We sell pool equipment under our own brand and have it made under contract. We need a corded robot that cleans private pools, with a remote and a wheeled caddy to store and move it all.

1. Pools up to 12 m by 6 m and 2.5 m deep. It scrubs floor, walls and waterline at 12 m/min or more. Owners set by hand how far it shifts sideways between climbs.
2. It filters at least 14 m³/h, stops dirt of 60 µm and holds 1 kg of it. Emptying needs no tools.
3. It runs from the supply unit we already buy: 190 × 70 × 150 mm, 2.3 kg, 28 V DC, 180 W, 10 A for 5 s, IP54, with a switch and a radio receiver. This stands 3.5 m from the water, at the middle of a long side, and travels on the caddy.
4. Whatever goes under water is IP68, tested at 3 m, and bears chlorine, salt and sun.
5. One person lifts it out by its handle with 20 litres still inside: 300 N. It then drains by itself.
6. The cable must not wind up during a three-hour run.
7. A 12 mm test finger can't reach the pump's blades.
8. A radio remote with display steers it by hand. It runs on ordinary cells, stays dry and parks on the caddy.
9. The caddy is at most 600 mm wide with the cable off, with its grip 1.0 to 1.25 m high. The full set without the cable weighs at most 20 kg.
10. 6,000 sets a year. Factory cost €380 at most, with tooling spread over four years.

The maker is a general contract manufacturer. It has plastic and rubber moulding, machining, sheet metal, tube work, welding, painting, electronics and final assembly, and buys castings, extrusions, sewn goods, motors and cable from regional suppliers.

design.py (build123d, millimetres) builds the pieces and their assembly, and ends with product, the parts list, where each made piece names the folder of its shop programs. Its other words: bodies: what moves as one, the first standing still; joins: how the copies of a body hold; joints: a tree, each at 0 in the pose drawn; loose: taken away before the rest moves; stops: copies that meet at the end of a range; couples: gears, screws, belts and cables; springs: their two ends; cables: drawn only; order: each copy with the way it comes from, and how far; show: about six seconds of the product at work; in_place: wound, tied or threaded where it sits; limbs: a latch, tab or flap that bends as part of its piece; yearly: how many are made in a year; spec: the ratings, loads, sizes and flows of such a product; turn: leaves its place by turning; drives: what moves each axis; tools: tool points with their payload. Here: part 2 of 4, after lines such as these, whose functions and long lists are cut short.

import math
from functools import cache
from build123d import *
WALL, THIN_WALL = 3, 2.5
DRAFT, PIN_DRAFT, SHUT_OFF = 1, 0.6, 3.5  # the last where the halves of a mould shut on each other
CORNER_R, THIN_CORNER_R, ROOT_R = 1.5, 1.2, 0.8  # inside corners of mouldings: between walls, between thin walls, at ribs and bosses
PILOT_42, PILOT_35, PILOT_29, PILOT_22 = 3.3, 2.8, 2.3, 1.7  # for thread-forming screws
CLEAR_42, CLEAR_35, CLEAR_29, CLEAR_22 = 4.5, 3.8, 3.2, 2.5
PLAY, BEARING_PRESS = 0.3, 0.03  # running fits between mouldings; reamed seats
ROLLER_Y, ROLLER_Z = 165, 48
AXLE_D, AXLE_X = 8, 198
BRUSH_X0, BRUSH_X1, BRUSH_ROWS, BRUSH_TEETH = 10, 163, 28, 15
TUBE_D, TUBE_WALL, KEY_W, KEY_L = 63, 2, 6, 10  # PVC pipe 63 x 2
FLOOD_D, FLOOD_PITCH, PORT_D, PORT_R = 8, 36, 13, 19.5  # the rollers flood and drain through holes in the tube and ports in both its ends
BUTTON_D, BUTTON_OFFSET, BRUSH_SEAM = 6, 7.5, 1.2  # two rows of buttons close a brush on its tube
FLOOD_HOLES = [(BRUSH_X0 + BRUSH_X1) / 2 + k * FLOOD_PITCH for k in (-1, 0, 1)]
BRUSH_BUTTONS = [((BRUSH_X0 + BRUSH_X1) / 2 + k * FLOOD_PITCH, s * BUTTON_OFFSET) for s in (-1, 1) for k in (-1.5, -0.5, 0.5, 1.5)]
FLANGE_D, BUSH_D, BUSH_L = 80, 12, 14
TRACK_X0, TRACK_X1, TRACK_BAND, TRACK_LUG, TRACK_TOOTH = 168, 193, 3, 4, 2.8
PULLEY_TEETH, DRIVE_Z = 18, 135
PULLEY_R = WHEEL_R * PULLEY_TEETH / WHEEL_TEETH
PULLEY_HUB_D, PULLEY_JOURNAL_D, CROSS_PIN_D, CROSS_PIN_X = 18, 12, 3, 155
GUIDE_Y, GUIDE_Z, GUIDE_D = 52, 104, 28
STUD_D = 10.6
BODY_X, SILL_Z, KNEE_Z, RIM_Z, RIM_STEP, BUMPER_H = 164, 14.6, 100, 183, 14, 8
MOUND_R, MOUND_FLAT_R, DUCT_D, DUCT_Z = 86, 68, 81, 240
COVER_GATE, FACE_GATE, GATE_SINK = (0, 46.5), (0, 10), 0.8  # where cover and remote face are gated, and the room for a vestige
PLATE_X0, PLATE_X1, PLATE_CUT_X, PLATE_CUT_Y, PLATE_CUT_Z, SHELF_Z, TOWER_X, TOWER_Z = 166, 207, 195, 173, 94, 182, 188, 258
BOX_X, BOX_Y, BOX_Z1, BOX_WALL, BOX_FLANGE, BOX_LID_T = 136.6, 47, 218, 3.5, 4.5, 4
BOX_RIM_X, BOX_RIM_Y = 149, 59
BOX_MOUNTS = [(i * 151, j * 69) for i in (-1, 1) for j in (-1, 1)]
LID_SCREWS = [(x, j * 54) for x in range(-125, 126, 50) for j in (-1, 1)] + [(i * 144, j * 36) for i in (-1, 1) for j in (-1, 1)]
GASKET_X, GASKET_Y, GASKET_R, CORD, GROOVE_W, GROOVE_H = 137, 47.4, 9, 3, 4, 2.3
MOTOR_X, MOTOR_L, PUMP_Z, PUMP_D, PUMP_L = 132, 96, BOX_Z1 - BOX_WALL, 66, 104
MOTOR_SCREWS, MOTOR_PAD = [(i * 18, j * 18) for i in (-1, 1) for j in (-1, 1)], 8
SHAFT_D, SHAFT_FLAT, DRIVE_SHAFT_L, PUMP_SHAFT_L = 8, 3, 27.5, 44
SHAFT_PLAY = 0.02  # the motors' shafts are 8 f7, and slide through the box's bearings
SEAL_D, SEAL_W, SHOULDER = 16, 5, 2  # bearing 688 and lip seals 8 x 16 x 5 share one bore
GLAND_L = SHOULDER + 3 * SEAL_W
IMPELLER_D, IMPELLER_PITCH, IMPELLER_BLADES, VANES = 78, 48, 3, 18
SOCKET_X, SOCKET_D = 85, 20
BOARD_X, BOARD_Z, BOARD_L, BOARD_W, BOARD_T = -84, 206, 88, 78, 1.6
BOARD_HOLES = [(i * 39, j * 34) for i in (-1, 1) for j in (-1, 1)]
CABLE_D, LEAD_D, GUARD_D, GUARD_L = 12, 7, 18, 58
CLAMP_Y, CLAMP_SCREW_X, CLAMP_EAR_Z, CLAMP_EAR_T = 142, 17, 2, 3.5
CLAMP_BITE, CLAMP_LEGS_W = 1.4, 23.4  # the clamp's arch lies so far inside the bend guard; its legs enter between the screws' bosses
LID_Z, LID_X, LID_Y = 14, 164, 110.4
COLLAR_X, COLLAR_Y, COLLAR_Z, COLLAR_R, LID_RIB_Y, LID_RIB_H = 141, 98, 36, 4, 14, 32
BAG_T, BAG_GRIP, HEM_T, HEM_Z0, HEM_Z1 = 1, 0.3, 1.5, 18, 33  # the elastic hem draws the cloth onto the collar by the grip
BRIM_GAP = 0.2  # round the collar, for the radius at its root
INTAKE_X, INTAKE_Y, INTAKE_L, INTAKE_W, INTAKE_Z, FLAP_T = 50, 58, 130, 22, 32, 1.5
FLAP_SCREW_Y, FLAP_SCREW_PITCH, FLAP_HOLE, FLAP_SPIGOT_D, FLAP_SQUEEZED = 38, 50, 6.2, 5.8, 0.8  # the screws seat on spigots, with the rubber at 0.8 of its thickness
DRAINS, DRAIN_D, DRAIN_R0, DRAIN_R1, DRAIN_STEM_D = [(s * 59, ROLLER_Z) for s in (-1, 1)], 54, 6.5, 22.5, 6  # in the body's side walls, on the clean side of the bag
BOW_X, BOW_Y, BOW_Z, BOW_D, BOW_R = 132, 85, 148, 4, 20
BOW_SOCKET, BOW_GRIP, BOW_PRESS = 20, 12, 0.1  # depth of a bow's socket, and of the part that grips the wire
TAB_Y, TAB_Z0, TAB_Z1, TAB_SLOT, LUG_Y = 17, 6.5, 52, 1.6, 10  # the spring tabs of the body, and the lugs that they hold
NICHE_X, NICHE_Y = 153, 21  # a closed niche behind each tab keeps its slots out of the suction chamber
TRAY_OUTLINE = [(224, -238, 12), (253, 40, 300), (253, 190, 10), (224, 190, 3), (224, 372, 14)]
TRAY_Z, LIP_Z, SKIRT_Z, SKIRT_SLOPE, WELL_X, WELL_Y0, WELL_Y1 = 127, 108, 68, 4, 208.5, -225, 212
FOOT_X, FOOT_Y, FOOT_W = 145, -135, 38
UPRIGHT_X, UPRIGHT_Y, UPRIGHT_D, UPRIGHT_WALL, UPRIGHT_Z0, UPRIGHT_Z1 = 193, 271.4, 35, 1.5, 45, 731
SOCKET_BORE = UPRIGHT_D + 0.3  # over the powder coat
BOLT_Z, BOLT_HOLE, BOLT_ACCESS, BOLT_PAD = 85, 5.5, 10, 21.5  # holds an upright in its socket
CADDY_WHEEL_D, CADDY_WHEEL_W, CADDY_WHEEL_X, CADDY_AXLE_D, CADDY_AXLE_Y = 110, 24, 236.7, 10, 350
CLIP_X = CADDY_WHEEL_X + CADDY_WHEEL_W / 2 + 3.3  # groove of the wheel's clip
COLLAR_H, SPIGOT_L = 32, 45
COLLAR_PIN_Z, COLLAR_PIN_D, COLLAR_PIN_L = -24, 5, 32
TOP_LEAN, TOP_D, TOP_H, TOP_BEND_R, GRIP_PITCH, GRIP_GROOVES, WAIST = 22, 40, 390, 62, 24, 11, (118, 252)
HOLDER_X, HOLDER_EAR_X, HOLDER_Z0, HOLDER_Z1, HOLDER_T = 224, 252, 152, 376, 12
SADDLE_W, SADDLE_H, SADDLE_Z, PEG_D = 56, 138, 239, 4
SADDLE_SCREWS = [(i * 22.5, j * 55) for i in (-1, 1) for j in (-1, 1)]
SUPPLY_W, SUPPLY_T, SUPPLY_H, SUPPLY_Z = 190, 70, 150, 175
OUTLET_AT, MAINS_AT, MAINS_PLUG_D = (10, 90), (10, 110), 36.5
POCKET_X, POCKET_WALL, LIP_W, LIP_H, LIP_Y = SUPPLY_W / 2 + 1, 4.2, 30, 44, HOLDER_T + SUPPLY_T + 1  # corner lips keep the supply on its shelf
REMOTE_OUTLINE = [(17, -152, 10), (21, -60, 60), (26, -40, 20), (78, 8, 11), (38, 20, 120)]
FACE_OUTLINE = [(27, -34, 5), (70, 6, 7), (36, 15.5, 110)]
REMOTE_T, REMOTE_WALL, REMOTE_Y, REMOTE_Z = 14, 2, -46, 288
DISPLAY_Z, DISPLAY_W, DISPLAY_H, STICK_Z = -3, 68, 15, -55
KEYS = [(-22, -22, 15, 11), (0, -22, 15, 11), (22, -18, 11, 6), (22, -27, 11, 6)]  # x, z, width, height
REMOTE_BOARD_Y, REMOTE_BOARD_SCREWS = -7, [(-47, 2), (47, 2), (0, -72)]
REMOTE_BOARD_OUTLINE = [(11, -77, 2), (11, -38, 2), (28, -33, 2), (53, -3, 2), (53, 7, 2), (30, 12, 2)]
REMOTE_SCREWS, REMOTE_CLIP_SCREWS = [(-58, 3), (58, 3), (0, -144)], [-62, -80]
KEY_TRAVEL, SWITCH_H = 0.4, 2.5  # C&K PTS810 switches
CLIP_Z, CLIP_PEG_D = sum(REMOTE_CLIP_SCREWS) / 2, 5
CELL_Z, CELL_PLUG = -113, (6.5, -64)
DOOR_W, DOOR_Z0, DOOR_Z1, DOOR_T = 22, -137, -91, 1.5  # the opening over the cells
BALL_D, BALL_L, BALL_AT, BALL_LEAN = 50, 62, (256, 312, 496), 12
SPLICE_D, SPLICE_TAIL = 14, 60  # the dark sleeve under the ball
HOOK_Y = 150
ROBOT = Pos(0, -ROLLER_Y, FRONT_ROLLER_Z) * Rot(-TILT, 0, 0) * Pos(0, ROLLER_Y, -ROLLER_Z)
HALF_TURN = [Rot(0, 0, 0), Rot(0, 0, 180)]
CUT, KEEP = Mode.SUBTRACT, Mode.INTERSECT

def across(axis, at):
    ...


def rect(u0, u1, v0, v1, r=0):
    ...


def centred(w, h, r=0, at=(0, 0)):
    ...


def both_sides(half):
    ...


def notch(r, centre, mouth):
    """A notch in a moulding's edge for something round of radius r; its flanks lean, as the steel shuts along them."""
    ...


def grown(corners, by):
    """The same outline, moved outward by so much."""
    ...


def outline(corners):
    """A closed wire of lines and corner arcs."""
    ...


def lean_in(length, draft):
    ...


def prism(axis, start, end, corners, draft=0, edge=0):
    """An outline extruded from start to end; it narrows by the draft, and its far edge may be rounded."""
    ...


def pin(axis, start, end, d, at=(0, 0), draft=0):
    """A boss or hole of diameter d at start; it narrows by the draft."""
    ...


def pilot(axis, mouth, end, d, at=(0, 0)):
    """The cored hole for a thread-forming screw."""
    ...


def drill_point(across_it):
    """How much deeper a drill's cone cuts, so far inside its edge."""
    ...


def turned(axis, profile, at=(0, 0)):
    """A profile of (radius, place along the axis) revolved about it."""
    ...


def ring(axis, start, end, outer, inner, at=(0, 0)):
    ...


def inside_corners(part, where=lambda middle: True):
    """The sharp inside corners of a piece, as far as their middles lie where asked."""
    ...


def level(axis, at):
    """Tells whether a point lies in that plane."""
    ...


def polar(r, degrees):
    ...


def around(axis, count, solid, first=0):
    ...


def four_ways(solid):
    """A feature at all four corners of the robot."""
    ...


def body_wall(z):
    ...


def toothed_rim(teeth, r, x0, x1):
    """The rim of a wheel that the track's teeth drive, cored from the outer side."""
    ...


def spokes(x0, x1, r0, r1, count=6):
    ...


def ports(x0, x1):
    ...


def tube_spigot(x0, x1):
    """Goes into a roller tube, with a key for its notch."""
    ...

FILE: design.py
def make_centre_hub():
    """Half of the white coupling between the brushes; the two halves turn separately."""
    bore, gap = (AXLE_D + 0.2) / 2, 0.15
    with BuildPart() as hub:
        add(turned("x", [(bore + 0.6, gap), (10, gap), (10.5, 1), (35, 1), (35.2, BRUSH_X0 - 4, THIN_CORNER_R), (FLANGE_D / 2 + 3, BRUSH_X0 - WALL), (FLANGE_D / 2 + 3, BRUSH_X0), (32.6, BRUSH_X0), (32.4, 3.5), (7, 3.5), (6.8, 16), (bore + 0.4, 16), (bore, 15.6), (bore + 0.18, gap + 0.4)]))
        add([turned("x", [(TUBE_D / 2 - TUBE_WALL - THIN_WALL - 0.15, 3), (TUBE_D / 2 - TUBE_WALL, 3), (TUBE_D / 2 - TUBE_WALL - 0.22, BRUSH_X0), (TUBE_D / 2 - TUBE_WALL - THIN_WALL, BRUSH_X0)]), *tube_spigot(BRUSH_X0, BRUSH_X0 + 14)])
        fillet(inside_corners(hub, level("x", 3.5)), ROOT_R)
        add(prism("x", 3, BRUSH_X0, rect(-KEY_W / 2 - 0.1, KEY_W / 2 + 0.1, TUBE_D / 2 - WALL - 0.5, TUBE_D / 2 - 0.2), PIN_DRAFT))  # the key's root
        add(around("x", 6, prism("x", 3, BRUSH_X0, rect(-1.1, 1.1, 6, 33.5), DRAFT), 30))
        add(ports(0, 4), mode=CUT)
    return hub.part


def make_roller_tube():
    with BuildPart() as tube:
        add(ring("x", BRUSH_X0, BRUSH_X1, TUBE_D, TUBE_D - 2 * TUBE_WALL))
        with BuildSketch(Plane.XY.offset(TUBE_D / 4)):
            with Locations((BRUSH_X0, 0), (BRUSH_X1, 0)):
                SlotOverall(2 * KEY_L, KEY_W)
            with Locations([(x, 0) for x in FLOOD_HOLES]):
                Circle(FLOOD_D / 2)
            with Locations(BRUSH_BUTTONS):
                Circle(BUTTON_D / 2)
        extrude(amount=TUBE_D, mode=CUT)
    return tube.part


def make_brush():
    """A soft mat with rows of fins, slit into teeth. It is wrapped round the tube and buttoned into it on both sides of its seam, which is notched over the flooding holes."""
    x0, x1, r = BRUSH_X0 + 0.3, BRUSH_X1 - 0.3, TUBE_D / 2 + 2
    pitch, root, tip = (x1 - x0 + 2) / BRUSH_TEETH, ROLLER_Z - 7, ROLLER_Z
    teeth = [p for k in range(BRUSH_TEETH) for p in ((x0 + k * pitch + 0.6, tip), (x0 + (k + 1) * pitch - 2.6, tip), (x0 + (k + 1) * pitch - 1, root))][:-1]
    stem, barb = BUTTON_D / 2 - 0.05, TUBE_D / 2 - TUBE_WALL - 2.1
    button = [(0, barb - 3), (stem - 1, barb - 3), (stem + 0.7, barb - 0.5), (stem + 0.7, barb), (stem, barb), (stem, TUBE_D / 2 + 0.1), (0, TUBE_D / 2 + 0.1)]
    with BuildPart() as brush:
        add(ring("x", x0, x1, 2 * r, TUBE_D - 0.2))
        add(around("x", BRUSH_ROWS, prism("y", -1.1, 1.1, [(x0, r - 1), *teeth, (x1, r - 1)]), 180 / BRUSH_ROWS))
        add([turned("z", button, at) for at in BRUSH_BUTTONS])
        add([prism("z", 0, tip, rect(0, BRUSH_X1, -BRUSH_SEAM / 2, BRUSH_SEAM / 2))] + [prism("z", 0, tip, centred(FLOOD_D + 2, 4.4, 2, (x, 0))) for x in FLOOD_HOLES], mode=CUT)
    return brush.part


def make_axle():  # tapped M4 at both ends
    with BuildPart() as axle:
        add(pin("x", -AXLE_X, AXLE_X, AXLE_D))
        chamfer(axle.edges().filter_by(GeomType.CIRCLE), 0.5)
        add([side * turned("x", [(0, AXLE_X - 17), (1.65, AXLE_X - 16), (1.65, AXLE_X - 12), (2, AXLE_X - 12), (2, AXLE_X), (0, AXLE_X)]) for side in HALF_TURN], mode=CUT)
    return axle.part


def flatted(axis, start, end, play=0, draft=0):
    """The hole that takes the pump's shaft with its flat."""
    return pin(axis, start, end, SHAFT_D + play, draft=draft) - prism(axis, start, end, rect(SHAFT_FLAT + play / 2, 9, -9, 9), -draft)


def make_drive_pulley():
    """Slides onto the shaft, where its slot takes the cross pin; body and side plate keep it there."""
    x0, web, end, shaft_end = MOTOR_X + GLAND_L + 1, TRACK_X0 - 0.5, TRACK_X1 + 1.5, MOTOR_X + DRIVE_SHAFT_L
    hub, journal = PULLEY_HUB_D / 2, PULLEY_JOURNAL_D / 2
    with BuildPart() as pulley:
        add(turned("x", [(0, x0), (hub - 0.8, x0), (hub - 0.2, x0 + 0.8), (hub, web - 2.2), (PULLEY_R + 3, web - 2.2), (PULLEY_R + 3, web), (7.6, web), (7.2, end), (journal, end), (journal - 0.11, PLATE_X1 - 4.5), (journal - 0.6, PLATE_X1 - 4), (0, PLATE_X1 - 4)]))
        add([toothed_rim(PULLEY_TEETH, PULLEY_R, web, TRACK_X1 + 0.5), *spokes(web, TRACK_X1 - 3, 6, PULLEY_R - 5.6)])
        fillet(inside_corners(pulley, lambda p: web - 1 < p.X < TRACK_X1 - 4 and math.hypot(p.Y, p.Z) < PULLEY_R - 6), 1)
        add([pin("x", shaft_end + 0.5, x0 - 1, SHAFT_D + 0.15, draft=-PIN_DRAFT), pin("x", x0 - 0.1, x0 + 0.6, SHAFT_D + 1.7, draft=45), pin("x", PLATE_X1, shaft_end + 3, 8.6, draft=PIN_DRAFT)], mode=CUT)
        add(prism("x", CROSS_PIN_X + CROSS_PIN_D / 2 + 0.5, x0 - 1, centred(CROSS_PIN_D + 0.05, 2 * PULLEY_HUB_D), -PIN_DRAFT), mode=CUT)
    return pulley.part


def make_guide_roller():
    x0, x1, r = TRACK_X0 - 0.7, PLATE_CUT_X - 0.3, GUIDE_D / 2
    bore = lambda x: (STUD_D + PLAY) / 2 - lean_in(x - BODY_X + 1, PIN_DRAFT)
    with BuildPart() as roller:
        add(turned("x", [(bore(x0) + 0.4, x0), (8, x0), (8.3, x1 - THIN_WALL), (r - 2.8, x1 - THIN_WALL), (r - 2.3, x0), (r + 0.1, x0), (r - 0.15, x1 - 0.6), (r - 0.7, x1), (bore(x1), x1), (bore(x0), x0 + 0.4)]))
    return roller.part


# ======== Motor unit
def gland_bore(axis, start, way, at, reamed):
    """Takes the motor's pilot, a ball bearing and two lip seals."""
    end = start + way * GLAND_L
    r, mouth = ((SEAL_D - BEARING_PRESS) / 2,) * 2 if reamed else (SEAL_D / 2 - 0.5, SEAL_D / 2 - 0.3)
    floor = [(7, start + way * (SHOULDER - drill_point(0.85))), (7.85, start + way * SHOULDER)] if reamed else [(7, start + way * SHOULDER)]
    return turned(axis, [(0, start - way), (7, start - way), *floor, (r, start + way * SHOULDER), (mouth, end - way * (SEAL_D / 2 + 0.5 - mouth)), (SEAL_D / 2 + 0.5, end), (0, end)], at)


def gasket_line(by):
    return grown(centred(2 * GASKET_X, 2 * GASKET_Y, GASKET_R), by)


def make_motor_box(reamed=True):
    skin = centred(2 * BOX_X, 2 * BOX_Y, 8)
    with BuildPart() as box:
        add([prism("z", KNEE_Z, BOX_Z1, skin, PIN_DRAFT, 4), prism("z", KNEE_Z, KNEE_Z + BOX_FLANGE, centred(2 * BOX_RIM_X, 2 * BOX_RIM_Y, 8), DRAFT)])
        add(four_ways(prism("z", KNEE_Z, KNEE_Z + BOX_FLANGE, rect(BOX_MOUNTS[-1][0] - 7.5, BOX_MOUNTS[-1][0] + 6, 44, BOX_MOUNTS[-1][1] + 7, 5), DRAFT)))
        add([pin("z", KNEE_Z + 2, KNEE_Z + 15, 7.6, at, PIN_DRAFT) for at in LID_SCREWS])
        add([side * prism("z", KNEE_Z + 2, BOX_Z1 - 12, rect(x - 1.8, x + 1.8, BOX_Y - 3, BOX_Y + 4), 0.5) for x in range(-100, 101, 50) for side in HALF_TURN])
        add(prism("z", KNEE_Z, PUMP_Z, grown(skin, -BOX_WALL), PIN_DRAFT, 1), mode=CUT)
        for side in HALF_TURN:
            pad = [(BOX_X - 2.5, DRIVE_Z - 22), (MOTOR_X, DRIVE_Z - 22), (MOTOR_X, DRIVE_Z + 25), (MOTOR_X - 0.7, PUMP_Z), (BOX_X - 2.5, PUMP_Z)]
            add([side * prism("y", y - 4, y + 4, pad) for y in (-18, 18)])
            add([side * pin("x", BOX_X - 2, MOTOR_X + GLAND_L, 23, (0, DRIVE_Z), PIN_DRAFT)] + [side * pin("x", BOX_X - 2, MOTOR_X + MOTOR_PAD, 11, (y, DRIVE_Z + z), PIN_DRAFT) for y, z in MOTOR_SCREWS])
            add([side * gland_bore("x", MOTOR_X, 1, (0, DRIVE_Z), reamed)] + [side * pin("x", MOTOR_X - 1, 145, CLEAR_42, (y, DRIVE_Z + z)) for y, z in MOTOR_SCREWS], mode=CUT)
        add([pin("z", BOX_Z1 - 1, PUMP_Z + GLAND_L, 23, draft=PIN_DRAFT)] + [pin("z", BOX_Z1 - 1, PUMP_Z + MOTOR_PAD, 11, at, PIN_DRAFT) for at in MOTOR_SCREWS])
        fillet(inside_corners(box, lambda p: any(10 < r < 13 for r in (math.hypot(p.X, p.Y), math.hypot(p.Y, p.Z - DRIVE_Z)))), CORNER_R)  # the roots of the shafts' bosses
        add(around("z", VANES, prism("z", BOX_Z1 - 1, DUCT_Z - 2, rect(DUCT_D / 2 - 6, DUCT_D / 2 + 1, -1.3, 1.3), PIN_DRAFT)))  # lead the water into the duct, and keep fingers out
        add([pin("z", PUMP_Z + 1, BOARD_Z, 6.4, (BOARD_X + x, y), PIN_DRAFT) for x, y in BOARD_HOLES])
        add([gland_bore("z", PUMP_Z, 1, (0, 0), reamed), pin("z", PUMP_Z - 1, BOX_Z1 + 1, SOCKET_D + 0.3, (SOCKET_X, 0))] + [pin("z", PUMP_Z - 1, 225, CLEAR_42, at) for at in MOTOR_SCREWS], mode=CUT)
        add([pilot("z", BOARD_Z - 1, PUMP_Z + 0.5, PILOT_29, (BOARD_X + x, y)) for x, y in BOARD_HOLES] + [pilot("z", KNEE_Z - 1, KNEE_Z + 13, PILOT_35, at) for at in LID_SCREWS], mode=CUT)
        add([pin("z", KNEE_Z - 1, KNEE_Z + 6, CLEAR_42, at) for at in BOX_MOUNTS], mode=CUT)
        add(prism("z", KNEE_Z, KNEE_Z + GROOVE_H, gasket_line(GROOVE_W / 2)) - prism("z", KNEE_Z, KNEE_Z + GROOVE_H, gasket_line(-GROOVE_W / 2)), mode=CUT)
    return box.part


def make_box_lid():
    z0, spigot = KNEE_Z - BOX_LID_T, grown(centred(2 * BOX_X, 2 * BOX_Y, 8), -BOX_WALL - 0.3)
    with BuildPart() as lid:
        add(prism("z", KNEE_Z, z0, centred(2 * BOX_RIM_X, 2 * BOX_RIM_Y, 8), DRAFT))
        add(prism("z", KNEE_Z, KNEE_Z + 3, spigot, 8) - prism("z", KNEE_Z, KNEE_Z + 3, grown(spigot, -THIN_WALL), -DRAFT))
        add([prism("z", z0 + 1, z0 - 8, centred(2 * BOX_X, 2.4, at=(0, y)), DRAFT) for y in (-44, 0, 44)] + [prism("z", z0 + 1, z0 - 7, centred(2.4, 88, at=(x, 0)), DRAFT) for x in range(-100, 101, 50)])
        add([pin("z", KNEE_Z + 0.1, z0 - 0.1, CLEAR_35, at, -DRAFT) for at in LID_SCREWS], mode=CUT)
    return lid.part


def make_gasket():
    path = outline(gasket_line(0))
    with BuildPart() as gasket:
        with BuildSketch(Plane(path @ 0, z_dir=path % 0)):
            Circle(CORD / 2)
        sweep(path=path)
    return gasket.part


def motor_holes():
    return [pin("z", 0, -10, 4, at) for at in MOTOR_SCREWS] + [pin("z", 2, -20, SHAFT_D + 0.1)]


def make_gearmotor():
    """Spur gearhead, brushed motor and Hall encoder; the face is at z = 0."""
    with BuildPart() as motor:
        add([prism("z", 0, -32, centred(50, 50, 6)), pin("z", 0, 1.5, 13.8), pin("z", -32, 8 - MOTOR_L, 46), pin("z", 8 - MOTOR_L, -MOTOR_L, 38)])
        add(prism("z", 10 - MOTOR_L, 22 - MOTOR_L, rect(-10, 10, 20, 28, 1)))  # socket for motor and encoder leads
        add(motor_holes(), mode=CUT)
    return motor.part


def seal_lead_in(end):
    """The taper of 20 degrees that leads a shaft through its bearing and seals."""
    r = SHAFT_D / 2
    return turned("z", [(r + 1, end - 1.8), (r, end - 1.8), (r - lean_in(1.8, 20), end), (r + 1, end)])


def make_drive_shaft():
    hole = (0, CROSS_PIN_X - MOTOR_X)
    with BuildPart() as shaft:
        add(pin("z", -19.9, DRIVE_SHAFT_L, SHAFT_D - SHAFT_PLAY))
        add([seal_lead_in(DRIVE_SHAFT_L), pin("y", -SHAFT_D, SHAFT_D, CROSS_PIN_D, hole)], mode=CUT)
        add([pin("y", s * (SHAFT_D / 2 + 0.1), s * (SHAFT_D / 2 - 0.8), CROSS_PIN_D + 1.6, hole, 45) for s in (-1, 1)], mode=CUT)  # countersunk, to spare the seals' lips
    return shaft.part


def make_pump_motor():
    with BuildPart() as motor:
        r = PUMP_D / 2
        add(turned("z", [(0, 1.5), (6.9, 1.5), (6.9, 0), (r, 0, 2), (r, 14 - PUMP_L), (r - 2, 14 - PUMP_L), (r - 2, 4 - PUMP_L, 2), (12, 4 - PUMP_L), (12, -PUMP_L, 1), (0, -PUMP_L)]))
        add(prism("z", 5 - PUMP_L, 13 - PUMP_L, centred(12, PUMP_D + 8, 1)))  # brush holders
        add(motor_holes(), mode=CUT)
    return motor.part


def make_pump_shaft():
    with BuildPart() as shaft:
        add(pin("z", -19.9, PUMP_SHAFT_L, SHAFT_D - SHAFT_PLAY))
        add(prism("y", -SHAFT_D, SHAFT_D, [(SHAFT_FLAT, PUMP_SHAFT_L + 1), (SHAFT_FLAT, PUMP_SHAFT_L - 21), (SHAFT_FLAT + 1.5, PUMP_SHAFT_L - 25), (SHAFT_FLAT + 1.5, PUMP_SHAFT_L + 1)]), mode=CUT)  # the flat runs out in a ramp
        add([seal_lead_in(PUMP_SHAFT_L), pin("z", PUMP_SHAFT_L, PUMP_SHAFT_L - 12, 4)], mode=CUT)
    return shaft.part


def make_ring(outer, inner, width):
    with BuildPart() as part:
        add(ring("z", 0, width, outer, inner))
    return part.part


def make_lip_seal(shaft, bore):
    with BuildPart() as seal:
        r, big = shaft / 2, bore / 2 + 0.14  # with its press allowance
        add(turned("z", [(r + 0.6, 0.9), (r + 1.6, 0), (big, 0), (big, SEAL_W), (big - 1.2, SEAL_W), (big - 1.2, 1.2), (r + 1.7, 1.2), (r + 1.3, SEAL_W - 0.8), (r + 0.5, SEAL_W - 0.8), (r - 0.15, SEAL_W - 1.7)]))
    return seal.part


def blade_room():
    """What bounds a blade; its edges lean, as the steel shuts along them, and the tip's lowest corner has the full diameter."""
    r = IMPELLER_D / 2
    edges = [(*polar(6, -44), 0), (*polar(r + 6, -46), 12), (*polar(r + 9, 0), 30), (*polar(r + 6, 46), 14), (*polar(6, 44), 0)]
    return (prism("z", -21, 4, grown(edges, 0.5), SHUT_OFF) & pin("z", -21, 4, IMPELLER_D + 1, draft=SHUT_OFF)).solid()


def make_impeller():
    """Three left-handed blades: turning anticlockwise, seen from above, they lift the water and tighten the screw. z = 0 is the end of the shaft."""
    z = -IMPELLER_PITCH / 6 - 7
    coil = Wire([Edge.make_helix(IMPELLER_PITCH, IMPELLER_PITCH / 3, 20, (0, 0, z), lefthand=True)])
    wound = lambda *section: Solid.sweep(Face(across("y", 0) * outline(rect(*section))), coil, is_frenet=True).rotate(Axis.Z, 60) & blade_room()
    with BuildPart() as impeller:
        add(turned("z", [(0, -20), (7.2, -20), (7.9, -16), (7.6, 1.5), (7.4, WALL), (0, WALL)]))
        # under each blade the hub's draft runs the other way
        add(around("z", IMPELLER_BLADES, (wound(6, 10, z - 22, z) - pin("z", WALL, -21, 15, draft=DRAFT)).solid()), mode=CUT)
        add(around("z", IMPELLER_BLADES, wound(6.5, IMPELLER_D / 2 + 3, z - 1.4, z + 1.4).solid()))
        add([flatted("z", 0, -21, 0.02, -PIN_DRAFT), pin("z", -20.1, -19.4, SHAFT_D + 1.8, draft=45), pin("z", -1, 4, CLEAR_42)], mode=CUT)
    return impeller.part


def bare_board(corners, holes, d):
    with BuildPart() as board:
        with BuildSketch():
            add(Face(outline(corners)))
            with Locations(holes):
                Circle(d / 2, mode=CUT)
        extrude(amount=BOARD_T)
    return board.part


def make_controller_board():
    return bare_board(centred(BOARD_L, BOARD_W, 3), BOARD_HOLES, CLEAR_29)


def make_socket():
    """Keyed three-pole panel socket with its face seal; z = 0 is the panel."""
    with BuildPart() as socket:
        add(turned("z", [(0, -12), (SOCKET_D / 2, -12), (SOCKET_D / 2, 0), (14, 0), (14, 3), (11, 3), (11, 14), (8, 14), (8, 4), (0, 4)]))
        add(prism("z", 4, 14, rect(6.5, 9, -1, 1)))
    return socket.part


def make_plug():
    """The angled plug that is moulded onto the cable; its ring locks on the socket."""
    with BuildPart() as plug:
        add([turned("z", [(0, 4), (8, 4), (8, 14), (11, 14), (11, 5), (14.5, 5), (14.5, 18), (11, 19), (11, 37, 5), (0, 37)]), pin("y", 0, 26, 18, (0, 27), 3)])
        add(prism("z", 3, 14, rect(6.4, 9, -1.1, 1.1)), mode=CUT)
    return plug.part


def make_sachet():
    with BuildPart() as sachet:
        Box(60, 40, 6, align=(Align.CENTER, Align.CENTER, Align.MIN))
        fillet(sachet.edges(), 2.5)
    return sachet.part


def make_bend_guard():
    """A ribbed sleeve; the clamp squeezes it onto the cable between its two collars. y = 0 is the clamp."""
    r = GUARD_D / 2
    ribs = [p for k in range(3) for p in ((r - 0.5 * k, 40 + 6 * k), (r - 0.5 * k - 1, 41 + 6 * k), (r - 0.5 * k - 1, 43 + 6 * k), (r - 0.5 * k - 0.5, 44 + 6 * k))]
    with BuildPart() as guard:
        add(turned("y", [(CABLE_D / 2, -12), (r + 2, -12), (r + 2, -8.3), (r, -8.3), (r, 8.3), (r + 2, 8.3), (r + 2, 11), (r, 11), *ribs, (CABLE_D / 2 + 1.2, GUARD_L), (CABLE_D / 2, GUARD_L)]))
    return guard.part


def clamp_arch():
    """It squeezes the bend guard onto the cable from above and from both sides; its mouth flares, to lead the guard in."""
    r, foot = GUARD_D / 2 - CLAMP_BITE, -GUARD_D / 2
    return prism("y", -100, 100, both_sides([(GUARD_D / 2, foot - 1), (r + 0.15, foot + 4), (r, r, r - 0.2)]))


def make_cable_clamp():
    """A bridge whose ears are screwed down from above; z = 0 is the cable's axis."""
    r, foot = GUARD_D / 2 - CLAMP_BITE, -GUARD_D / 2
    with BuildPart() as clamp:
        add([prism("z", CLAMP_EAR_Z, r + WALL, centred(2 * r + 7, 16, 1.5), DRAFT, 0.6), prism("z", CLAMP_EAR_Z, foot, centred(CLAMP_LEGS_W, 16, 1.5), DRAFT)])
        add(prism("z", CLAMP_EAR_Z, CLAMP_EAR_Z + CLAMP_EAR_T, centred(2 * CLAMP_SCREW_X + 11, 12, 5), DRAFT))
        add(clamp_arch(), mode=CUT)
        add([pin("z", 0, r, CLEAR_35, (s * CLAMP_SCREW_X, 0)) for s in (-1, 1)], mode=CUT)
    return clamp.part


# ======== Bottom lid and bag
def flap_screws():
    return [(INTAKE_X + k * FLAP_SCREW_PITCH, FLAP_SCREW_Y) for k in (-1, 0, 1)]


def make_bottom_lid():
    z0, z1 = LID_Z - WALL, LID_Z
    collar, squeezed = centred(2 * COLLAR_X, 2 * COLLAR_Y, COLLAR_R), FLAP_T * FLAP_SQUEEZED
    mouth = centred(INTAKE_L, INTAKE_W, 6, (INTAKE_X, INTAKE_Y))
    with BuildPart() as lid:
        add(prism("z", z0, z1, centred(2 * LID_X, 2 * LID_Y, 6)))
        add(prism("z", z1, COLLAR_Z, collar, PIN_DRAFT) - prism("z", z1, COLLAR_Z, grown(collar, -THIN_WALL), -PIN_DRAFT))
        add([side * prism("z", z1, INTAKE_Z, grown(mouth, THIN_WALL), DRAFT) for side in HALF_TURN])  # the intakes' chimneys
        fillet(inside_corners(lid), THIN_CORNER_R)
        # two deep ribs from lug to lug carry the water when the robot is lifted out
        beam = prism("y", -30, 30, both_sides([(COLLAR_X, z1), (COLLAR_X, COLLAR_Z - 1), (COLLAR_X - 50, z1 + LID_RIB_H)]))
        add([prism("z", z1, z1 + LID_RIB_H, centred(2 * COLLAR_X - 2, 2.2, at=(0, s * LID_RIB_Y)), 0.5) & beam for s in (-1, 1)])
        fillet(inside_corners(lid, level("z", z1)), ROOT_R)
        # sockets that the bag's bows are pushed into, and the posts of the flaps
        add(four_ways(pin("z", z1, z1 + BOW_SOCKET, 8.6, (BOW_X, BOW_Y), PIN_DRAFT)) + [side * pin("z", z1, INTAKE_Z, 8, at, PIN_DRAFT) for side in HALF_TURN for at in flap_screws()])
        fillet(inside_corners(lid, level("z", z1)), ROOT_R)
        grip = (BOW_D - BOW_PRESS) / 2
        add(four_ways(turned("z", [(0, z1), (grip, z1), (grip, z1 + BOW_GRIP), (grip + 0.2, z1 + BOW_SOCKET - 1), (grip + 0.7, z1 + BOW_SOCKET), (0, z1 + BOW_SOCKET)], (BOW_X, BOW_Y))), mode=CUT)
        for side in HALF_TURN:
            # an intake, and the spigots of its flap
            add([side * pin("z", INTAKE_Z, INTAKE_Z + squeezed, FLAP_SPIGOT_D, at, DRAFT) for at in flap_screws()])
            add([side * prism("z", z0, INTAKE_Z, mouth, DRAFT)] + [side * pilot("z", INTAKE_Z + 2, z1, PILOT_35, at) for at in flap_screws()], mode=CUT)
            # a ledge hooks behind the niche's wall, so that the water can't push the body's side off the lug; keels stiffen the lug
            add(side * prism("z", z1, z1 + 7, rect(NICHE_X, NICHE_X + 2.6, -TAB_Y, TAB_Y), DRAFT))
            add(side * prism("y", -TAB_Y, TAB_Y, [(NICHE_X - 1, z1 + 2.6), (NICHE_X + 1.4, z1 + 7), (NICHE_X - 1, z1 + 7)]), mode=CUT)
            keel = prism("y", -30, 30, [(COLLAR_X - 50, z0), (COLLAR_X - 15, z0 - 4), (NICHE_X - 3, z0 - 4), (BODY_X - 5, z0 - 1), (BODY_X - 5, z0)])
            add([side * (prism("z", z0, z0 - 4, rect(COLLAR_X - 45, BODY_X - 6, y - 1.1, y + 1.1), DRAFT) & keel) for y in (-8, 0, 8)])
            # a lug with its lead-in, between two notches for the body's spring tab
            add([side * prism("z", z0, z1, rect(BODY_X - body_wall(z1) - PLAY, BODY_X, s * LUG_Y, s * (TAB_Y + PLAY))) for s in (-1, 1)], mode=CUT)
            add(side * prism("y", -LUG_Y, LUG_Y, [(LID_X - 1.4, z1), (LID_X, z1), (LID_X, z1 - 1.8)]), mode=CUT)
    return lid.part


def make_intake_flap():
    with BuildPart() as flap:
        with BuildSketch():
            add(Face(outline(rect(INTAKE_X - INTAKE_L / 2 - 4, INTAKE_X + INTAKE_L / 2 + 4, FLAP_SCREW_Y - 6, INTAKE_Y + INTAKE_W / 2 + 4, 4))))
            with Locations(flap_screws()):
                Circle(FLAP_HOLE / 2, mode=CUT)
        extrude(amount=FLAP_T)
    return flap.part


def make_flap_keeper():
    with BuildPart() as keeper:
        with BuildSketch():
            with Locations((INTAKE_X, FLAP_SCREW_Y)):
                RectangleRounded(INTAKE_L, 10, 3)
            with Locations(flap_screws()):
                Circle(CLEAR_35 / 2, mode=CUT)
        extrude(amount=THIN_WALL)
    return keeper.part


def make_drain_flap():
    """An umbrella valve, pulled into the body's side wall by its stem; its rim presses on the wall. z = 0 is the wall's outer face."""
    r, stem, wall = DRAIN_D / 2, DRAIN_STEM_D / 2, body_wall(ROLLER_Z)
    with BuildPart() as flap:
        add(turned("z", [(0, -wall - 9), (1.4, -wall - 9), (1.7, -wall - 4), (stem + 0.8, -wall - 0.6), (stem + 0.8, -wall), (stem, -wall), (stem, 0), (DRAIN_R0, 0), (r, -0.3), (r, 0.7), (DRAIN_R0, FLAP_T), (0, FLAP_T)]))
    return flap.part


def make_bag_bow():
    with BuildPart() as bow:
        with BuildLine(Plane.XZ) as path:
            FilletPolyline((-BOW_X, LID_Z), (-BOW_X, BOW_Z), (BOW_X, BOW_Z), (BOW_X, LID_Z), radius=BOW_R)
        with BuildSketch(Plane.XY.offset(LID_Z)):
            with Locations((-BOW_X, 0)):
                Circle(BOW_D / 2)
        sweep(path=path.line)
    return bow.part


def bag_section():
    """The inside of the bag from the side: two humps on the bows, with a saddle under the motor box."""
    top, y = BOW_Z + BOW_D / 2, COLLAR_Y - BAG_GRIP
    return both_sides([(y, LID_Z + BAG_T, 0), (y, top, 12), (BOW_Y - 15, top, 12), (BOX_RIM_Y + 5, 82, 14)])


def bag_outside():
    return [(u, max(v, LID_Z + BAG_T), r) for u, v, r in grown(bag_section(), BAG_T)]


def brim_outline():
    """It lies under the whole sill, and under the walls of both niches."""
    side = [(LID_X, -LID_Y, 6), (LID_X, -NICHE_Y + 1, 1), (NICHE_X - 0.3, -NICHE_Y + 1, 1), (NICHE_X - 0.3, NICHE_Y - 1, 1), (LID_X, NICHE_Y - 1, 1), (LID_X, LID_Y, 6)]
    return both_sides(side)


def make_filter_bag():
    """The long panel of 50 micron polyester cloth. Two ends, a brim and an elastic hem are sewn to it."""
    x = COLLAR_X - BAG_GRIP
    with BuildPart() as bag:  # the seam allowances are left off
        add(prism("x", -x, x, bag_outside()))
        add(prism("x", -x, x, bag_section()), mode=CUT)
    return bag.part


def make_bag_end():
    with BuildPart() as end:
        add(prism("z", 0, BAG_T, bag_outside()))
    return end.part


def make_bag_brim():
    """Pinched between the lid and the body's sill, it seals the suction chamber all round; the suction draws it tighter."""
    with BuildPart() as brim:
        with BuildSketch():
            add(Face(outline(brim_outline())))
            Rectangle(2 * (COLLAR_X + BRIM_GAP), 2 * (COLLAR_Y + BRIM_GAP), mode=CUT)
        extrude(amount=BAG_T)
    return brim.part


def make_bag_hem():
    """Elastic tape, stretched round the lid's collar."""
    cloth = centred(2 * (COLLAR_X - BAG_GRIP + BAG_T), 2 * (COLLAR_Y - BAG_GRIP + BAG_T))
    with BuildPart() as hem:
        add(prism("z", HEM_Z0, HEM_Z1, [(u, v, HEM_T) for u, v, _ in grown(cloth, HEM_T)]))
        add(prism("z", HEM_Z0, HEM_Z1, cloth), mode=CUT)
    return hem.part


# ======== Caddy
def over_deck(by):
    """All above the sloping deck that the brushes stand on."""
    return ROBOT * prism("z", by, 300, centred(700, 900))


def under_skirt():
    return Pos(0, TRAY_OUTLINE[0][1], SKIRT_Z) * Rot(-SKIRT_SLOPE, 0, 0) * prism("y", -100, 700, both_sides([(400, -200), (400, 28), (260, 28), (150, 0)]))


def tray_hollows(t):
    """The well for the robot and the dip of the front lip."""
    well = prism("z", 25, TRAY_Z + 5, grown(rect(-WELL_X + 0.6, WELL_X - 0.6, WELL_Y0, WELL_Y1, 5), t), -PIN_DRAFT) & over_deck(-t)
    return [well, prism("y", -260, WELL_Y0 + 6, both_sides([(198 + t / 2, LIP_Z - t), (WELL_X + t, LIP_Z + 10 - t / 2), (WELL_X + t + 0.5, TRAY_Z + 5)]))]

def make_tray(bored=True):
    skin, rear = both_sides(TRAY_OUTLINE), TRAY_OUTLINE[-1][1]
    sockets = [(s * UPRIGHT_X, UPRIGHT_Y) for s in (-1, 1)]
    feet = [centred(FOOT_W, FOOT_W - 8, 8, (s * FOOT_X, FOOT_Y)) for s in (-1, 1)]
    with BuildPart() as room:
        add(prism("z", 10, TRAY_Z - WALL, grown(skin, -WALL), PIN_DRAFT, 1))
        add(tray_hollows(WALL), mode=CUT)
        ribs = [prism("z", 110, 10, rect(x - 1.6, x + 1.6, WELL_Y0, WELL_Y1), 0.5) for x in (-100, 0, 100)] + [prism("z", z, z - 40, rect(-WELL_X, WELL_X, y - 1.2, y + 1.2), 0.5) for y, z in ((-180, 100), (-20, 78), (150, 54))]
        add([(rib & over_deck(-18)) for rib in ribs], mode=CUT)
        add([prism("z", TRAY_Z, 75, rect(x - 1.3, x + 1.3, WELL_Y1 + 1, rear + 2), 0.5) for x in (-150, -50, 50, 150)], mode=CUT)
        add([prism("z", TRAY_Z, UPRIGHT_Z0, rect(x - 1.8, x + 1.8, WELL_Y1 + 1, rear + 2), 0.5) for x, _ in sockets], mode=CUT)  # brace the sockets and carry the axle
    with BuildPart() as tray:
        add(prism("z", 10, TRAY_Z, skin, PIN_DRAFT, 2.5))
        add(room.part, mode=CUT)
        add(under_skirt() - (over_deck(-18) & prism("z", 0, TRAY_Z, rect(-WELL_X - 4, WELL_X + 4, WELL_Y0 - 4, WELL_Y1 + 4))), mode=CUT)
        add([prism("z", 0, 92, foot, -DRAFT) for foot in feet] + [pin("z", TRAY_Z - 1, UPRIGHT_Z0 - 4, 43.6, at, PIN_DRAFT) for at in sockets])
        add([prism("z", TRAY_Z - 1, BOLT_Z - 7, centred(2 * BOLT_PAD, 11, at=at)) for at in sockets])  # seats for bolt and nut
        add(tray_hollows(0) + [prism("z", WALL, 100, grown(foot, -WALL), -DRAFT) for foot in feet], mode=CUT)
        # sockets for the uprights, holes for their bolts and for the axle, and drains
        r = SOCKET_BORE / 2
        bore = [(r - 3, UPRIGHT_Z0 - drill_point(3)), (r, UPRIGHT_Z0), (r, TRAY_Z + 1)] if bored else [(r - 3, UPRIGHT_Z0), (r - 1.1, UPRIGHT_Z0), (r - 0.2, TRAY_Z + 1)]
        add([turned("z", [(0, UPRIGHT_Z0 - 5), (r - 3, UPRIGHT_Z0 - 5), *bore, (0, TRAY_Z + 1)], at) for at in sockets], mode=CUT)
        add([pin("z", TRAY_Z + 0.1, TRAY_Z - 1, SOCKET_BORE + 1.6, at, 45) for at in sockets], mode=CUT)
        if bored:
            add([pin("x", s * (UPRIGHT_X + start), s * CADDY_WHEEL_X, d, (UPRIGHT_Y, BOLT_Z)) for s in (-1, 1) for start, d in ((-BOLT_PAD - 1, BOLT_HOLE), (BOLT_PAD + 4, BOLT_ACCESS))], mode=CUT)
        add(pin("x", -CADDY_WHEEL_X, CADDY_WHEEL_X, CADDY_AXLE_D + 0.2, (CADDY_AXLE_Y, CADDY_WHEEL_D / 2)), mode=CUT)
        add([prism("z", 20, 90, centred(60, 10, 4, (x, y)), -0.5) for x in (-150, -50, 50, 150) for y in (40, 110, 195)] + [pin("z", -1, WALL + 1, 6, (s * FOOT_X, FOOT_Y)) for s in (-1, 1)], mode=CUT)
    return tray.part


def make_caddy_wheel():
    r, w, bore = CADDY_WHEEL_D / 2, CADDY_WHEEL_W / 2, (CADDY_AXLE_D + PLAY) / 2
    half = [(bore, 0.5), (bore + 0.15, w + 1), (8.2, w + 1), (8.5, 1.5), (r - 4, 1.5), (r - 3.6, w), (r - 0.8, w, 2), (r, 0.5)]
    with BuildPart() as wheel:
        add(turned("x", half + [(u, -v, *rest) for u, v, *rest in half[::-1]]))
        add(spokes(0, w - 2, 7.5, r - 3, 8) + spokes(0, 2 - w, 7.5, r - 3, 8))
    return wheel.part


def make_caddy_axle():
    end = CLIP_X + 4
    with BuildPart() as axle:
        add(pin("x", -end, end, CADDY_AXLE_D))
        chamfer(axle.edges().filter_by(GeomType.CIRCLE), 0.8)
        add([side * ring("x", CLIP_X, CLIP_X + 1.05, 12, 8) for side in HALF_TURN], mode=CUT)  # for E-clips DIN 6799 - 8
    return axle.part


def make_upright():
    with BuildPart() as tube:
        add(ring("z", UPRIGHT_Z0, UPRIGHT_Z1, UPRIGHT_D, UPRIGHT_D - 2 * UPRIGHT_WALL))
        add([pin("x", -20, 20, BOLT_HOLE, (0, BOLT_Z)), pin("y", 0, 20, COLLAR_PIN_D, (0, UPRIGHT_Z1 + COLLAR_PIN_Z)), pin("y", 0, 20, PEG_D + 0.2, (0, SADDLE_Z))], mode=CUT)
    return tube.part


ELBOW = Pos(0, 0, COLLAR_H) * Rot(TOP_LEAN, 0, 0)
TOP_BORE, LOCK_Z = TOP_D / 2 - THIN_WALL, 22


def make_collar(drilled=True):
    """The dark elbow between an upright and the top handle, with a hook for the cable; z = 0 is the upright's end."""
    r, top = UPRIGHT_D / 2 - UPRIGHT_WALL - 0.1, TOP_BORE - 0.1
    seat = [(14, 2), (HOOK_Y - 14, 2, 16), (HOOK_Y + 12, 66), (HOOK_Y + 8.4, 67.5), (HOOK_Y - 16.6, 5.8, 12), (14, 5.8)]
    with BuildPart() as collar:
        add(pin("z", 0, 50, UPRIGHT_D + 1.4) - ELBOW * prism("z", 0, 40, centred(80, 80)))
        add(turned("z", [(0, -SPIGOT_L), (r - 1, -SPIGOT_L), (r, 2 - SPIGOT_L), (r, 1), (0, 1)]))
        add(ELBOW * turned("z", [(0, -3), (top, -3), (top, LOCK_Z - 1.6), (top - 1.6, LOCK_Z - 1.4), (top - 1.6, LOCK_Z + 1.4), (top, LOCK_Z + 1.6), (top, SPIGOT_L), (0, SPIGOT_L)]))
        add([prism("x", 0, s * 9, seat, DRAFT) for s in (-1, 1)])
        add(prism("x", -1.5, 1.5, [(14, 3), (HOOK_Y - 15, 3, 15), (HOOK_Y + 11, 65), (HOOK_Y + 15, 63), (HOOK_Y + 15, 58), (HOOK_Y - 8, -7, 22), (UPRIGHT_D / 2 + 0.2, -14), (UPRIGHT_D / 2 + 0.2, 0)]))
        add([pin("z", -SPIGOT_L, 50, 2 * r - 4.8, draft=PIN_DRAFT) - ELBOW * prism("z", -2, 40, centred(80, 80))], mode=CUT)
        fillet(inside_corners(collar, lambda p: p.Y > r - 1 and p.Z > 0.5 and (p.Y > 2 * r or p.Z < 10)), ROOT_R)  # the hook's root and web
        fillet(inside_corners(collar, lambda p: p.Z > 10 and math.hypot(p.X, p.Y) < r - 2), ROOT_R)
        if drilled:
            add(pin("y", -20, 20, COLLAR_PIN_D, (0, COLLAR_PIN_Z)), mode=CUT)
        # pockets leave the upper spigot as a cross of ribs and discs
        gaps = [(0.5, 8), (10.4, LOCK_Z - 4), (LOCK_Z - 1.2, LOCK_Z + 1.2), (LOCK_Z + 4, 33), (35.4, SPIGOT_L - 2.7)]
        add([ELBOW * prism("x", 0, s * 20, rect(-20, 20, SPIGOT_L - 0.05, 60), -DRAFT) for s in (-1, 1)], mode=CUT)
        radius = lambda gap: min(CORNER_R, (gap[1] - gap[0]) / 2 - 0.3)
        pocket = lambda s, gap: prism("x", 20, 1.4, grown(rect(s * 1.4, s * 20, *gap, radius(gap) + 0.2), lean_in(20 - 1.4, PIN_DRAFT)), PIN_DRAFT, radius(gap))
        add([ELBOW * side * pocket(s, gap) for side in HALF_TURN for s in (-1, 1) for gap in gaps], mode=CUT)
    return collar.part


def top_tube(t):
    """The top handle, or its bore: two legs with a waist for the remote's clip, two bends and the ribbed grip."""
    r, leg, half = TOP_D / 2 - t, TOP_H - TOP_BEND_R, UPRIGHT_X - TOP_BEND_R
    waist = [] if t else [(r, WAIST[0] - 1), (r - 0.6, WAIST[0]), (r - 0.6, WAIST[1]), (r, WAIST[1] + 1)]
    grooves = [(k - (GRIP_GROOVES - 1) / 2) * GRIP_PITCH for k in range(GRIP_GROOVES)]
    ribs = [] if t else [p for x in grooves for p in ((r + (x > grooves[0]), x - 4, 4), (r - 1.2, x, 1.5), (r + (x < grooves[-1]), x + 4, 4))]
    bend = Solid.revolve(Face(Wire.make_circle(r, Plane((UPRIGHT_X, 0, leg), x_dir=(0, 1, 0), z_dir=(0, 0, 1)))), 90, Axis((half, 0, leg), (0, -1, 0)))
    side = [turned("z", [(0, 0), (r, 0), *waist, (r, leg), (0, leg)], (UPRIGHT_X, 0)), bend]
    return [*side, *(s.mirror(Plane.YZ) for s in side), Pos(0, 0, TOP_H) * Rot(-90, 0, 0) * turned("x", [(0, -half), (r, -half), *ribs, (r, half), (0, half)])]


def make_top_shell():
    """Half of the top handle; two are welded together round the collars' spigots."""
    with BuildPart() as shell:
        add(top_tube(0))
        add(top_tube(THIN_WALL), mode=CUT)
        add([turned("z", [(TOP_BORE + 1, LOCK_Z - 1.4), (TOP_BORE - 1.5, LOCK_Z - 1.2), (TOP_BORE - 1.5, LOCK_Z + 1.2), (TOP_BORE + 1, LOCK_Z + 1.4)], (s * UPRIGHT_X, 0)) for s in (-1, 1)])
        add(prism("y", 0, 30, rect(-250, 250, -10, 450)), mode=CUT)
        add([pin("x", s * UPRIGHT_X, s * (UPRIGHT_X + TOP_D), CLIP_PEG_D + 0.1, (0, REMOTE_Z + CLIP_Z)) for s in (-1, 1)], mode=CUT)  # for the peg of the remote's clip
        # pegs on one side meet sockets on the other
        for x, z in ((UPRIGHT_X, 80), (UPRIGHT_X, 290), (60, TOP_H)):
            add([pin("y", -TOP_BORE - 0.8, 0, 5.8, (s * x, z), PIN_DRAFT) for s in (-1, 1)] + [pin("y", 0, 4, 2.9, (x, z), 2)])
            add(pin("y", 0.1, -TOP_BORE, 3, (-x, z), PIN_DRAFT), mode=CUT)
    return shell.part


HOLDER_Y = UPRIGHT_Y + UPRIGHT_D / 2


def pocket_corners():
    """All behind each lip of the pocket; the top and the inner side lean, as the steel shuts along them."""
    return [prism("y", LIP_Y + WALL, -1, rect(s * (POCKET_X - LIP_W), s * HOLDER_X, HOLDER_Z0, SUPPLY_Z + LIP_H), -SHUT_OFF) for s in (-1, 1)]


def lip_windows():
    """The lips are moulded through windows in the panel."""
    room = prism("y", -1, LIP_Y, rect(-POCKET_X - 1.9, POCKET_X + 1.9, SUPPLY_Z - 1.9, HOLDER_Z1, 2.4), PIN_DRAFT, THIN_CORNER_R)
    return [(room & corner).solid() for corner in pocket_corners()]


def make_supply_holder():
    """The slotted panel behind the uprights; the supply drops into the pocket on its back. y = 0 is its front."""
    panel = both_sides([(HOLDER_EAR_X, HOLDER_Z0, 5), (HOLDER_EAR_X - 10, 192, 5), (HOLDER_X, 200, 5), (HOLDER_X, 318, 5), (HOLDER_EAR_X, 330, 8), (HOLDER_EAR_X, HOLDER_Z1, 10)])
    x, back = POCKET_X, LIP_Y + WALL
    pocket = prism("y", WALL - 1, back, rect(-x - POCKET_WALL, x + POCKET_WALL, SUPPLY_Z - POCKET_WALL, HOLDER_Z1, 4), PIN_DRAFT)
    shelf = prism("y", WALL - 1, back, rect(10 - x, x - 10, HOLDER_Z0, SUPPLY_Z), PIN_DRAFT)
    with BuildPart() as holder:
        add(prism("y", HOLDER_T, 0, panel, DRAFT, 1.5))
        add(prism("y", HOLDER_T, WALL, grown(panel, -THIN_WALL), DRAFT, THIN_CORNER_R), mode=CUT)
        add([pocket & block for block in (shelf, *pocket_corners())])
        fillet(inside_corners(holder, lambda p: level("y", WALL)(p) and (p.Z <= SUPPLY_Z or abs(p.X) > x)), THIN_CORNER_R)
        add([prism("y", WALL - 1, HOLDER_T - 0.2, rect(u - 0.9, u + 0.9, HOLDER_Z0 + 1, HOLDER_Z1 - 1), DRAFT) for u in (-162, -55, 0, 55, 162)] + [pin("y", 1, -4, PEG_D, (s * UPRIGHT_X, SADDLE_Z), DRAFT) for s in (-1, 1)])
        add([prism("y", WALL - 1, back, rect(s * 50 - 1.2, s * 50 + 1.2, SUPPLY_Z - 2, SUPPLY_Z)) for s in (-1, 1)])  # level rails under the supply
        add(lip_windows(), mode=CUT)
        add([prism("y", -1, WALL + 1, centred(5, 13, 1, (s * u, 346))) for u in (89, 101) for s in (-1, 1)], mode=CUT)
        add([pin("y", -1, WALL + 1, CLEAR_35, (s * UPRIGHT_X + u, SADDLE_Z + v)) for u, v in SADDLE_SCREWS for s in (-1, 1)], mode=CUT)
    return holder.part


def saddle_notch():
    return prism("z", -100, 100, notch(UPRIGHT_D / 2, 0, 40))


def make_saddle():
    """Clamps an upright against the holder; y = 0 is the upright's axis."""
    rim, front = UPRIGHT_D / 2, -UPRIGHT_D / 2 - WALL
    with BuildPart() as saddle:
        add(prism("y", rim, front, centred(SADDLE_W, SADDLE_H, 6), DRAFT, 4))
        add(prism("y", rim, front + THIN_WALL, centred(SADDLE_W - 5, SADDLE_H - 5, 3.5), DRAFT, 1.5), mode=CUT)
        add([pin("y", front + 1.5, rim, 6.8, at, PIN_DRAFT) for at in SADDLE_SCREWS])
        add([saddle_notch()] + [pilot("y", rim, rim - 33, PILOT_35 + 0.15, at) for at in SADDLE_SCREWS], mode=CUT)
        add([prism("y", front - 1, front + 2.7, centred(5, 7, at=(16, 60 - 13 * k))) for k in range(4)], mode=CUT)
    return saddle.part


def make_supply():
    """Sealed switch-mode supply with carrying bow, switch, keyed socket and mains gland."""
    w = SUPPLY_W / 2
    with BuildPart() as supply:
        Box(SUPPLY_W, SUPPLY_T, SUPPLY_H, align=(Align.CENTER, Align.CENTER, Align.MIN))
        fillet(supply.edges(), 6)
        add(prism("y", -10, 10, both_sides([(70, SUPPLY_H - 2), (62, SUPPLY_H + 42, 16)])) - prism("y", -10, 10, both_sides([(54, SUPPLY_H), (50, SUPPLY_H + 28, 8)])))
        add([ring("x", -w + 1, -w - 12, 26, 18, OUTLET_AT), pin("x", w - 1, w + 20, 18, MAINS_AT, 4), pin("y", 30, SUPPLY_T / 2 + 4, 22, (-55, 115))])
    return supply.part


def make_mains_plug():  # CEE 7/7
    with BuildPart() as plug:
        add(turned("z", [(0, 0), (6, 0), (8, 22), (15, 28), (MAINS_PLUG_D / 2, 44), (MAINS_PLUG_D / 2, 62, 1.5), (0, 62)]))
        add([turned("z", [(0, 61), (2.4, 61), (2.4, 81, 2), (0, 81)], (s * 9.5, 0)) for s in (-1, 1)])
    return plug.part


def make_supply_plug():
    with BuildPart() as plug:
        add(turned("z", [(0, 1), (9, 1), (9, 12), (14, 12), (14, 26), (10, 28), (8, 50), (0, 50)]))
    return plug.part


# ======== Remote
def remote_shell(way):
    shape = both_sides(REMOTE_OUTLINE)
    return prism("y", 0, way * REMOTE_T, shape, 2, 4) - prism("y", 0, way * (REMOTE_T - REMOTE_WALL), grown(shape, -REMOTE_WALL), 2, 2)


def key_outline(x, z, w, h, by=0):
    return grown(centred(w, h, h / 2 - 0.3, (x, z)), by)


def remote_windows(y0, y1):
    return [prism("y", y0, y1, centred(DISPLAY_W, DISPLAY_H, 3, (0, DISPLAY_Z)))] + [prism("y", y0, y1, key_outline(*key, PLAY)) for key in KEYS]


def make_remote_front():
    inside = REMOTE_WALL - REMOTE_T
    with BuildPart() as front:
        add(remote_shell(-1))
        add([pin("y", inside - 1, 0, 5.4, at, PIN_DRAFT) for at in REMOTE_SCREWS] + [pin("y", inside - 1, REMOTE_BOARD_Y, 5, at, PIN_DRAFT) for at in REMOTE_BOARD_SCREWS])
        add([pilot("y", 1, inside, PILOT_22, at) for at in REMOTE_SCREWS] + [pin("y", REMOTE_BOARD_Y + 1, inside - 0.5, PILOT_22, at) for at in REMOTE_BOARD_SCREWS], mode=CUT)
        add(remote_windows(-REMOTE_T - 1, inside + 0.5) + [pin("y", -REMOTE_T - 1, inside + 0.5, 22, (0, STICK_Z))], mode=CUT)
        add(pin("y", -REMOTE_T, GATE_SINK - REMOTE_T, 6, FACE_GATE, 20), mode=CUT)  # takes the vestige of the face's gate
    return front.part


def make_remote_back():
    with BuildPart() as back:
        add(remote_shell(1))
        add([pin("y", REMOTE_T - 1, 0, 8.2, at, PIN_DRAFT) for at in REMOTE_SCREWS])
        add([pin("y", REMOTE_WALL, REMOTE_T + 1, 4.8, at, -PIN_DRAFT) for at in REMOTE_SCREWS] + [pin("y", -1, 3, CLEAR_22, at) for at in REMOTE_SCREWS], mode=CUT)
        add([pin("y", REMOTE_T + 1, REMOTE_T - WALL, CLEAR_29, (0, z)) for z in REMOTE_CLIP_SCREWS], mode=CUT)
        add(prism("y", REMOTE_T + 1, REMOTE_T - WALL, rect(-DOOR_W / 2, DOOR_W / 2, DOOR_Z0, DOOR_Z1, 0.5)), mode=CUT)
    return back.part


def make_battery_door():
    """A tongue hooks under the opening's upper edge, and a hairpin spring with a barb snaps behind the lower one."""
    out, inside, z0, z1 = REMOTE_T, REMOTE_T - REMOTE_WALL - 0.1, DOOR_Z0 + 0.1, DOOR_Z1 - 0.3
    tongue = [(out + DOOR_T, DOOR_Z1 + 2), (out, DOOR_Z1 + 2), (out, z1), (inside, z1), (inside - 0.2, z1 + 1.6), (inside - 1.3, z1 + 1.6), (inside - 1.3, z1 - 1.6), (out, z1 - 1.6)]
    hairpin = [(out, z0 + 5), (2, z0 + 5, 2.2), (2, z0, 2.2), (inside - 2.2, z0), (inside - 0.3, z0 - 0.8), (inside, z0 - 0.8), (inside, z0), (out, z0), (out, z0 - 1.5), (out + 3, z0 - 1.5), (out + 3, z0 + 1.2),
               (3.2, z0 + 1.2, 1), (3.2, z0 + 3.8, 1), (out + DOOR_T, z0 + 3.8)]
    with BuildPart() as door:
        add([prism("x", 0, s * (DOOR_W / 2 - 0.5), tongue + hairpin, 0.5) for s in (-1, 1)])
    return door.part


def make_remote_face():
    with BuildPart() as face:
        add(prism("y", -REMOTE_T, -REMOTE_T - 1.5, both_sides(FACE_OUTLINE), 20))
        add(remote_windows(-REMOTE_T + 1, -REMOTE_T - 2), mode=CUT)
    return face.part


def make_keypad():
    inside, mat = REMOTE_WALL - REMOTE_T, both_sides([(31, -31.6, 2), (33, -13.5, 1)])
    with BuildPart() as keypad:
        add(prism("y", inside, REMOTE_BOARD_Y, mat) - prism("y", inside + 1, REMOTE_BOARD_Y, grown(mat, -1.2)))
        add([prism("y", inside, -REMOTE_T - 3, key_outline(*key), 2, 1) for key in KEYS])
        add([pin("y", inside, REMOTE_BOARD_Y - SWITCH_H - 0.1, 3, key[:2]) for key in KEYS])  # plungers over the switches
    return keypad.part


def make_remote_board():
    return bare_board(both_sides(REMOTE_BOARD_OUTLINE), REMOTE_BOARD_SCREWS, CLEAR_22)


def make_display():
    with BuildPart() as display:
        add(prism("y", REMOTE_BOARD_Y, REMOTE_WALL - REMOTE_T, centred(DISPLAY_W + 6, DISPLAY_H + 4, at=(0, DISPLAY_Z))))
        add(prism("y", REMOTE_WALL - REMOTE_T, -REMOTE_T - 0.5, centred(DISPLAY_W - 0.4, DISPLAY_H - 0.4, 3, (0, DISPLAY_Z))))
    return display.part


def make_joystick():
    with BuildPart() as stick:
        y = REMOTE_BOARD_Y
        add(turned("y", [(0, y), (7, y), (7, y - 4), (10, y - 4), (10, y - 7, 2), (3, y - 9), (3, y - 13), (7, y - 14), (7, y - 18, 2), (0, y - 18)], (0, STICK_Z)))
    return stick.part


def make_cell_holder():
    with BuildPart() as holder:
        add(prism("y", REMOTE_WALL - REMOTE_T, 0, centred(25, 52, 1, (0, CELL_Z))))
        ends = CELL_Z - 22.15, CELL_Z + 22.15
        add([cut for x in (-5.7, 5.7) for cut in (pin("z", *ends, 10.6, (x, -5.5)), prism("z", *ends, rect(x - 4.8, x + 4.8, -5.65, 1)))], mode=CUT)
    return holder.part


def make_cell():
    with BuildPart() as cell:
        add([pin("z", 0, 43.1, 10.3), pin("z", 43.1, 44.3, 3.7)])
    return cell.part


def make_remote_clip(drilled=True):
    """Snaps sideways onto the waist of the top handle, where its peg keeps it from sliding and turning; in the remote's frame."""
    r, leg = TOP_D / 2 - 0.6, (0, -REMOTE_Y)
    mouth = [(u, v - REMOTE_Y) for v, u in both_sides([(r - 0.8, 3), (r - 0.8, 6.5), (r + 4, 13), (r + 4, 40)])]
    foot = both_sides([(9, REMOTE_T), (9, REMOTE_T + THIN_WALL), (3, REMOTE_T + THIN_WALL), (3, -REMOTE_Y - r + 1)])
    with BuildPart() as clip:
        for end in (CLIP_Z - 16, CLIP_Z + 16):
            add([pin("z", CLIP_Z, end, 2 * r + 7, leg, PIN_DRAFT), prism("z", CLIP_Z, end, foot, PIN_DRAFT)])
            add([pin("z", CLIP_Z, end, 2 * r - 0.1, leg, -PIN_DRAFT), prism("z", CLIP_Z, end, mouth, -PIN_DRAFT)], mode=CUT)
        add(pin("x", -r - 1, WALL - r, CLIP_PEG_D, (-REMOTE_Y, CLIP_Z), 2))
        if drilled:
            add([turned("y", [(0, REMOTE_T), (PILOT_29 / 2, REMOTE_T), (PILOT_29 / 2, REMOTE_T + 8.5), (0, REMOTE_T + 8.5 + drill_point(PILOT_29 / 2))], (0, z)) for z in REMOTE_CLIP_SCREWS], mode=CUT)
    return clip.part


# ======== On the cable
def make_ball_half():
    r, tip, bore = BALL_D / 2, BALL_L / 2, SPLICE_D / 2
    with BuildPart() as half:
        with BuildSketch(Plane.XZ):
            Ellipse(r, tip)
            Ellipse(r - 2, tip - 2, mode=CUT)
            Polygon((0, 0), (bore + 1.7, 0), (bore + 2, tip - 3.4), (0, tip - 3.4), align=None)
            Rectangle(r, tip, align=Align.MIN, mode=KEEP)
        revolve(axis=Axis.Z)
        add(pin("z", 0, tip, 2 * bore - 0.8, draft=-PIN_DRAFT), mode=CUT)
        # a tongue on one side meets a rebate on the other
        add(ring("z", 0, -1.3, 2 * r - 2.2, 2 * r - 4) & prism("z", -2, 1, rect(-r, r, 3, r)))
        add(pin("z", 0, 1.5, 2 * r - 2.1) & prism("z", -1, 2, rect(-r, r, -r, -2.8)) - pin("z", -1, 2, 2 * r - 6), mode=CUT)
    return half.part


def make_splice():
    """The moulded sleeve in which the floating cable meets the lead of the swivel's stem; the ball is welded shut on it."""
    r, top = SPLICE_D / 2, BALL_L / 2 - 4
    with BuildPart() as splice:
        add(turned("z", [(CABLE_D / 2, top), (r, top), (r, -BALL_L / 2 - 10), (LEAD_D / 2 + 1.5, -SPLICE_TAIL), (LEAD_D / 2, -SPLICE_TAIL), (LEAD_D / 2, -10), (0, -10), (0, 10), (CABLE_D / 2, 10)]))
    return splice.part
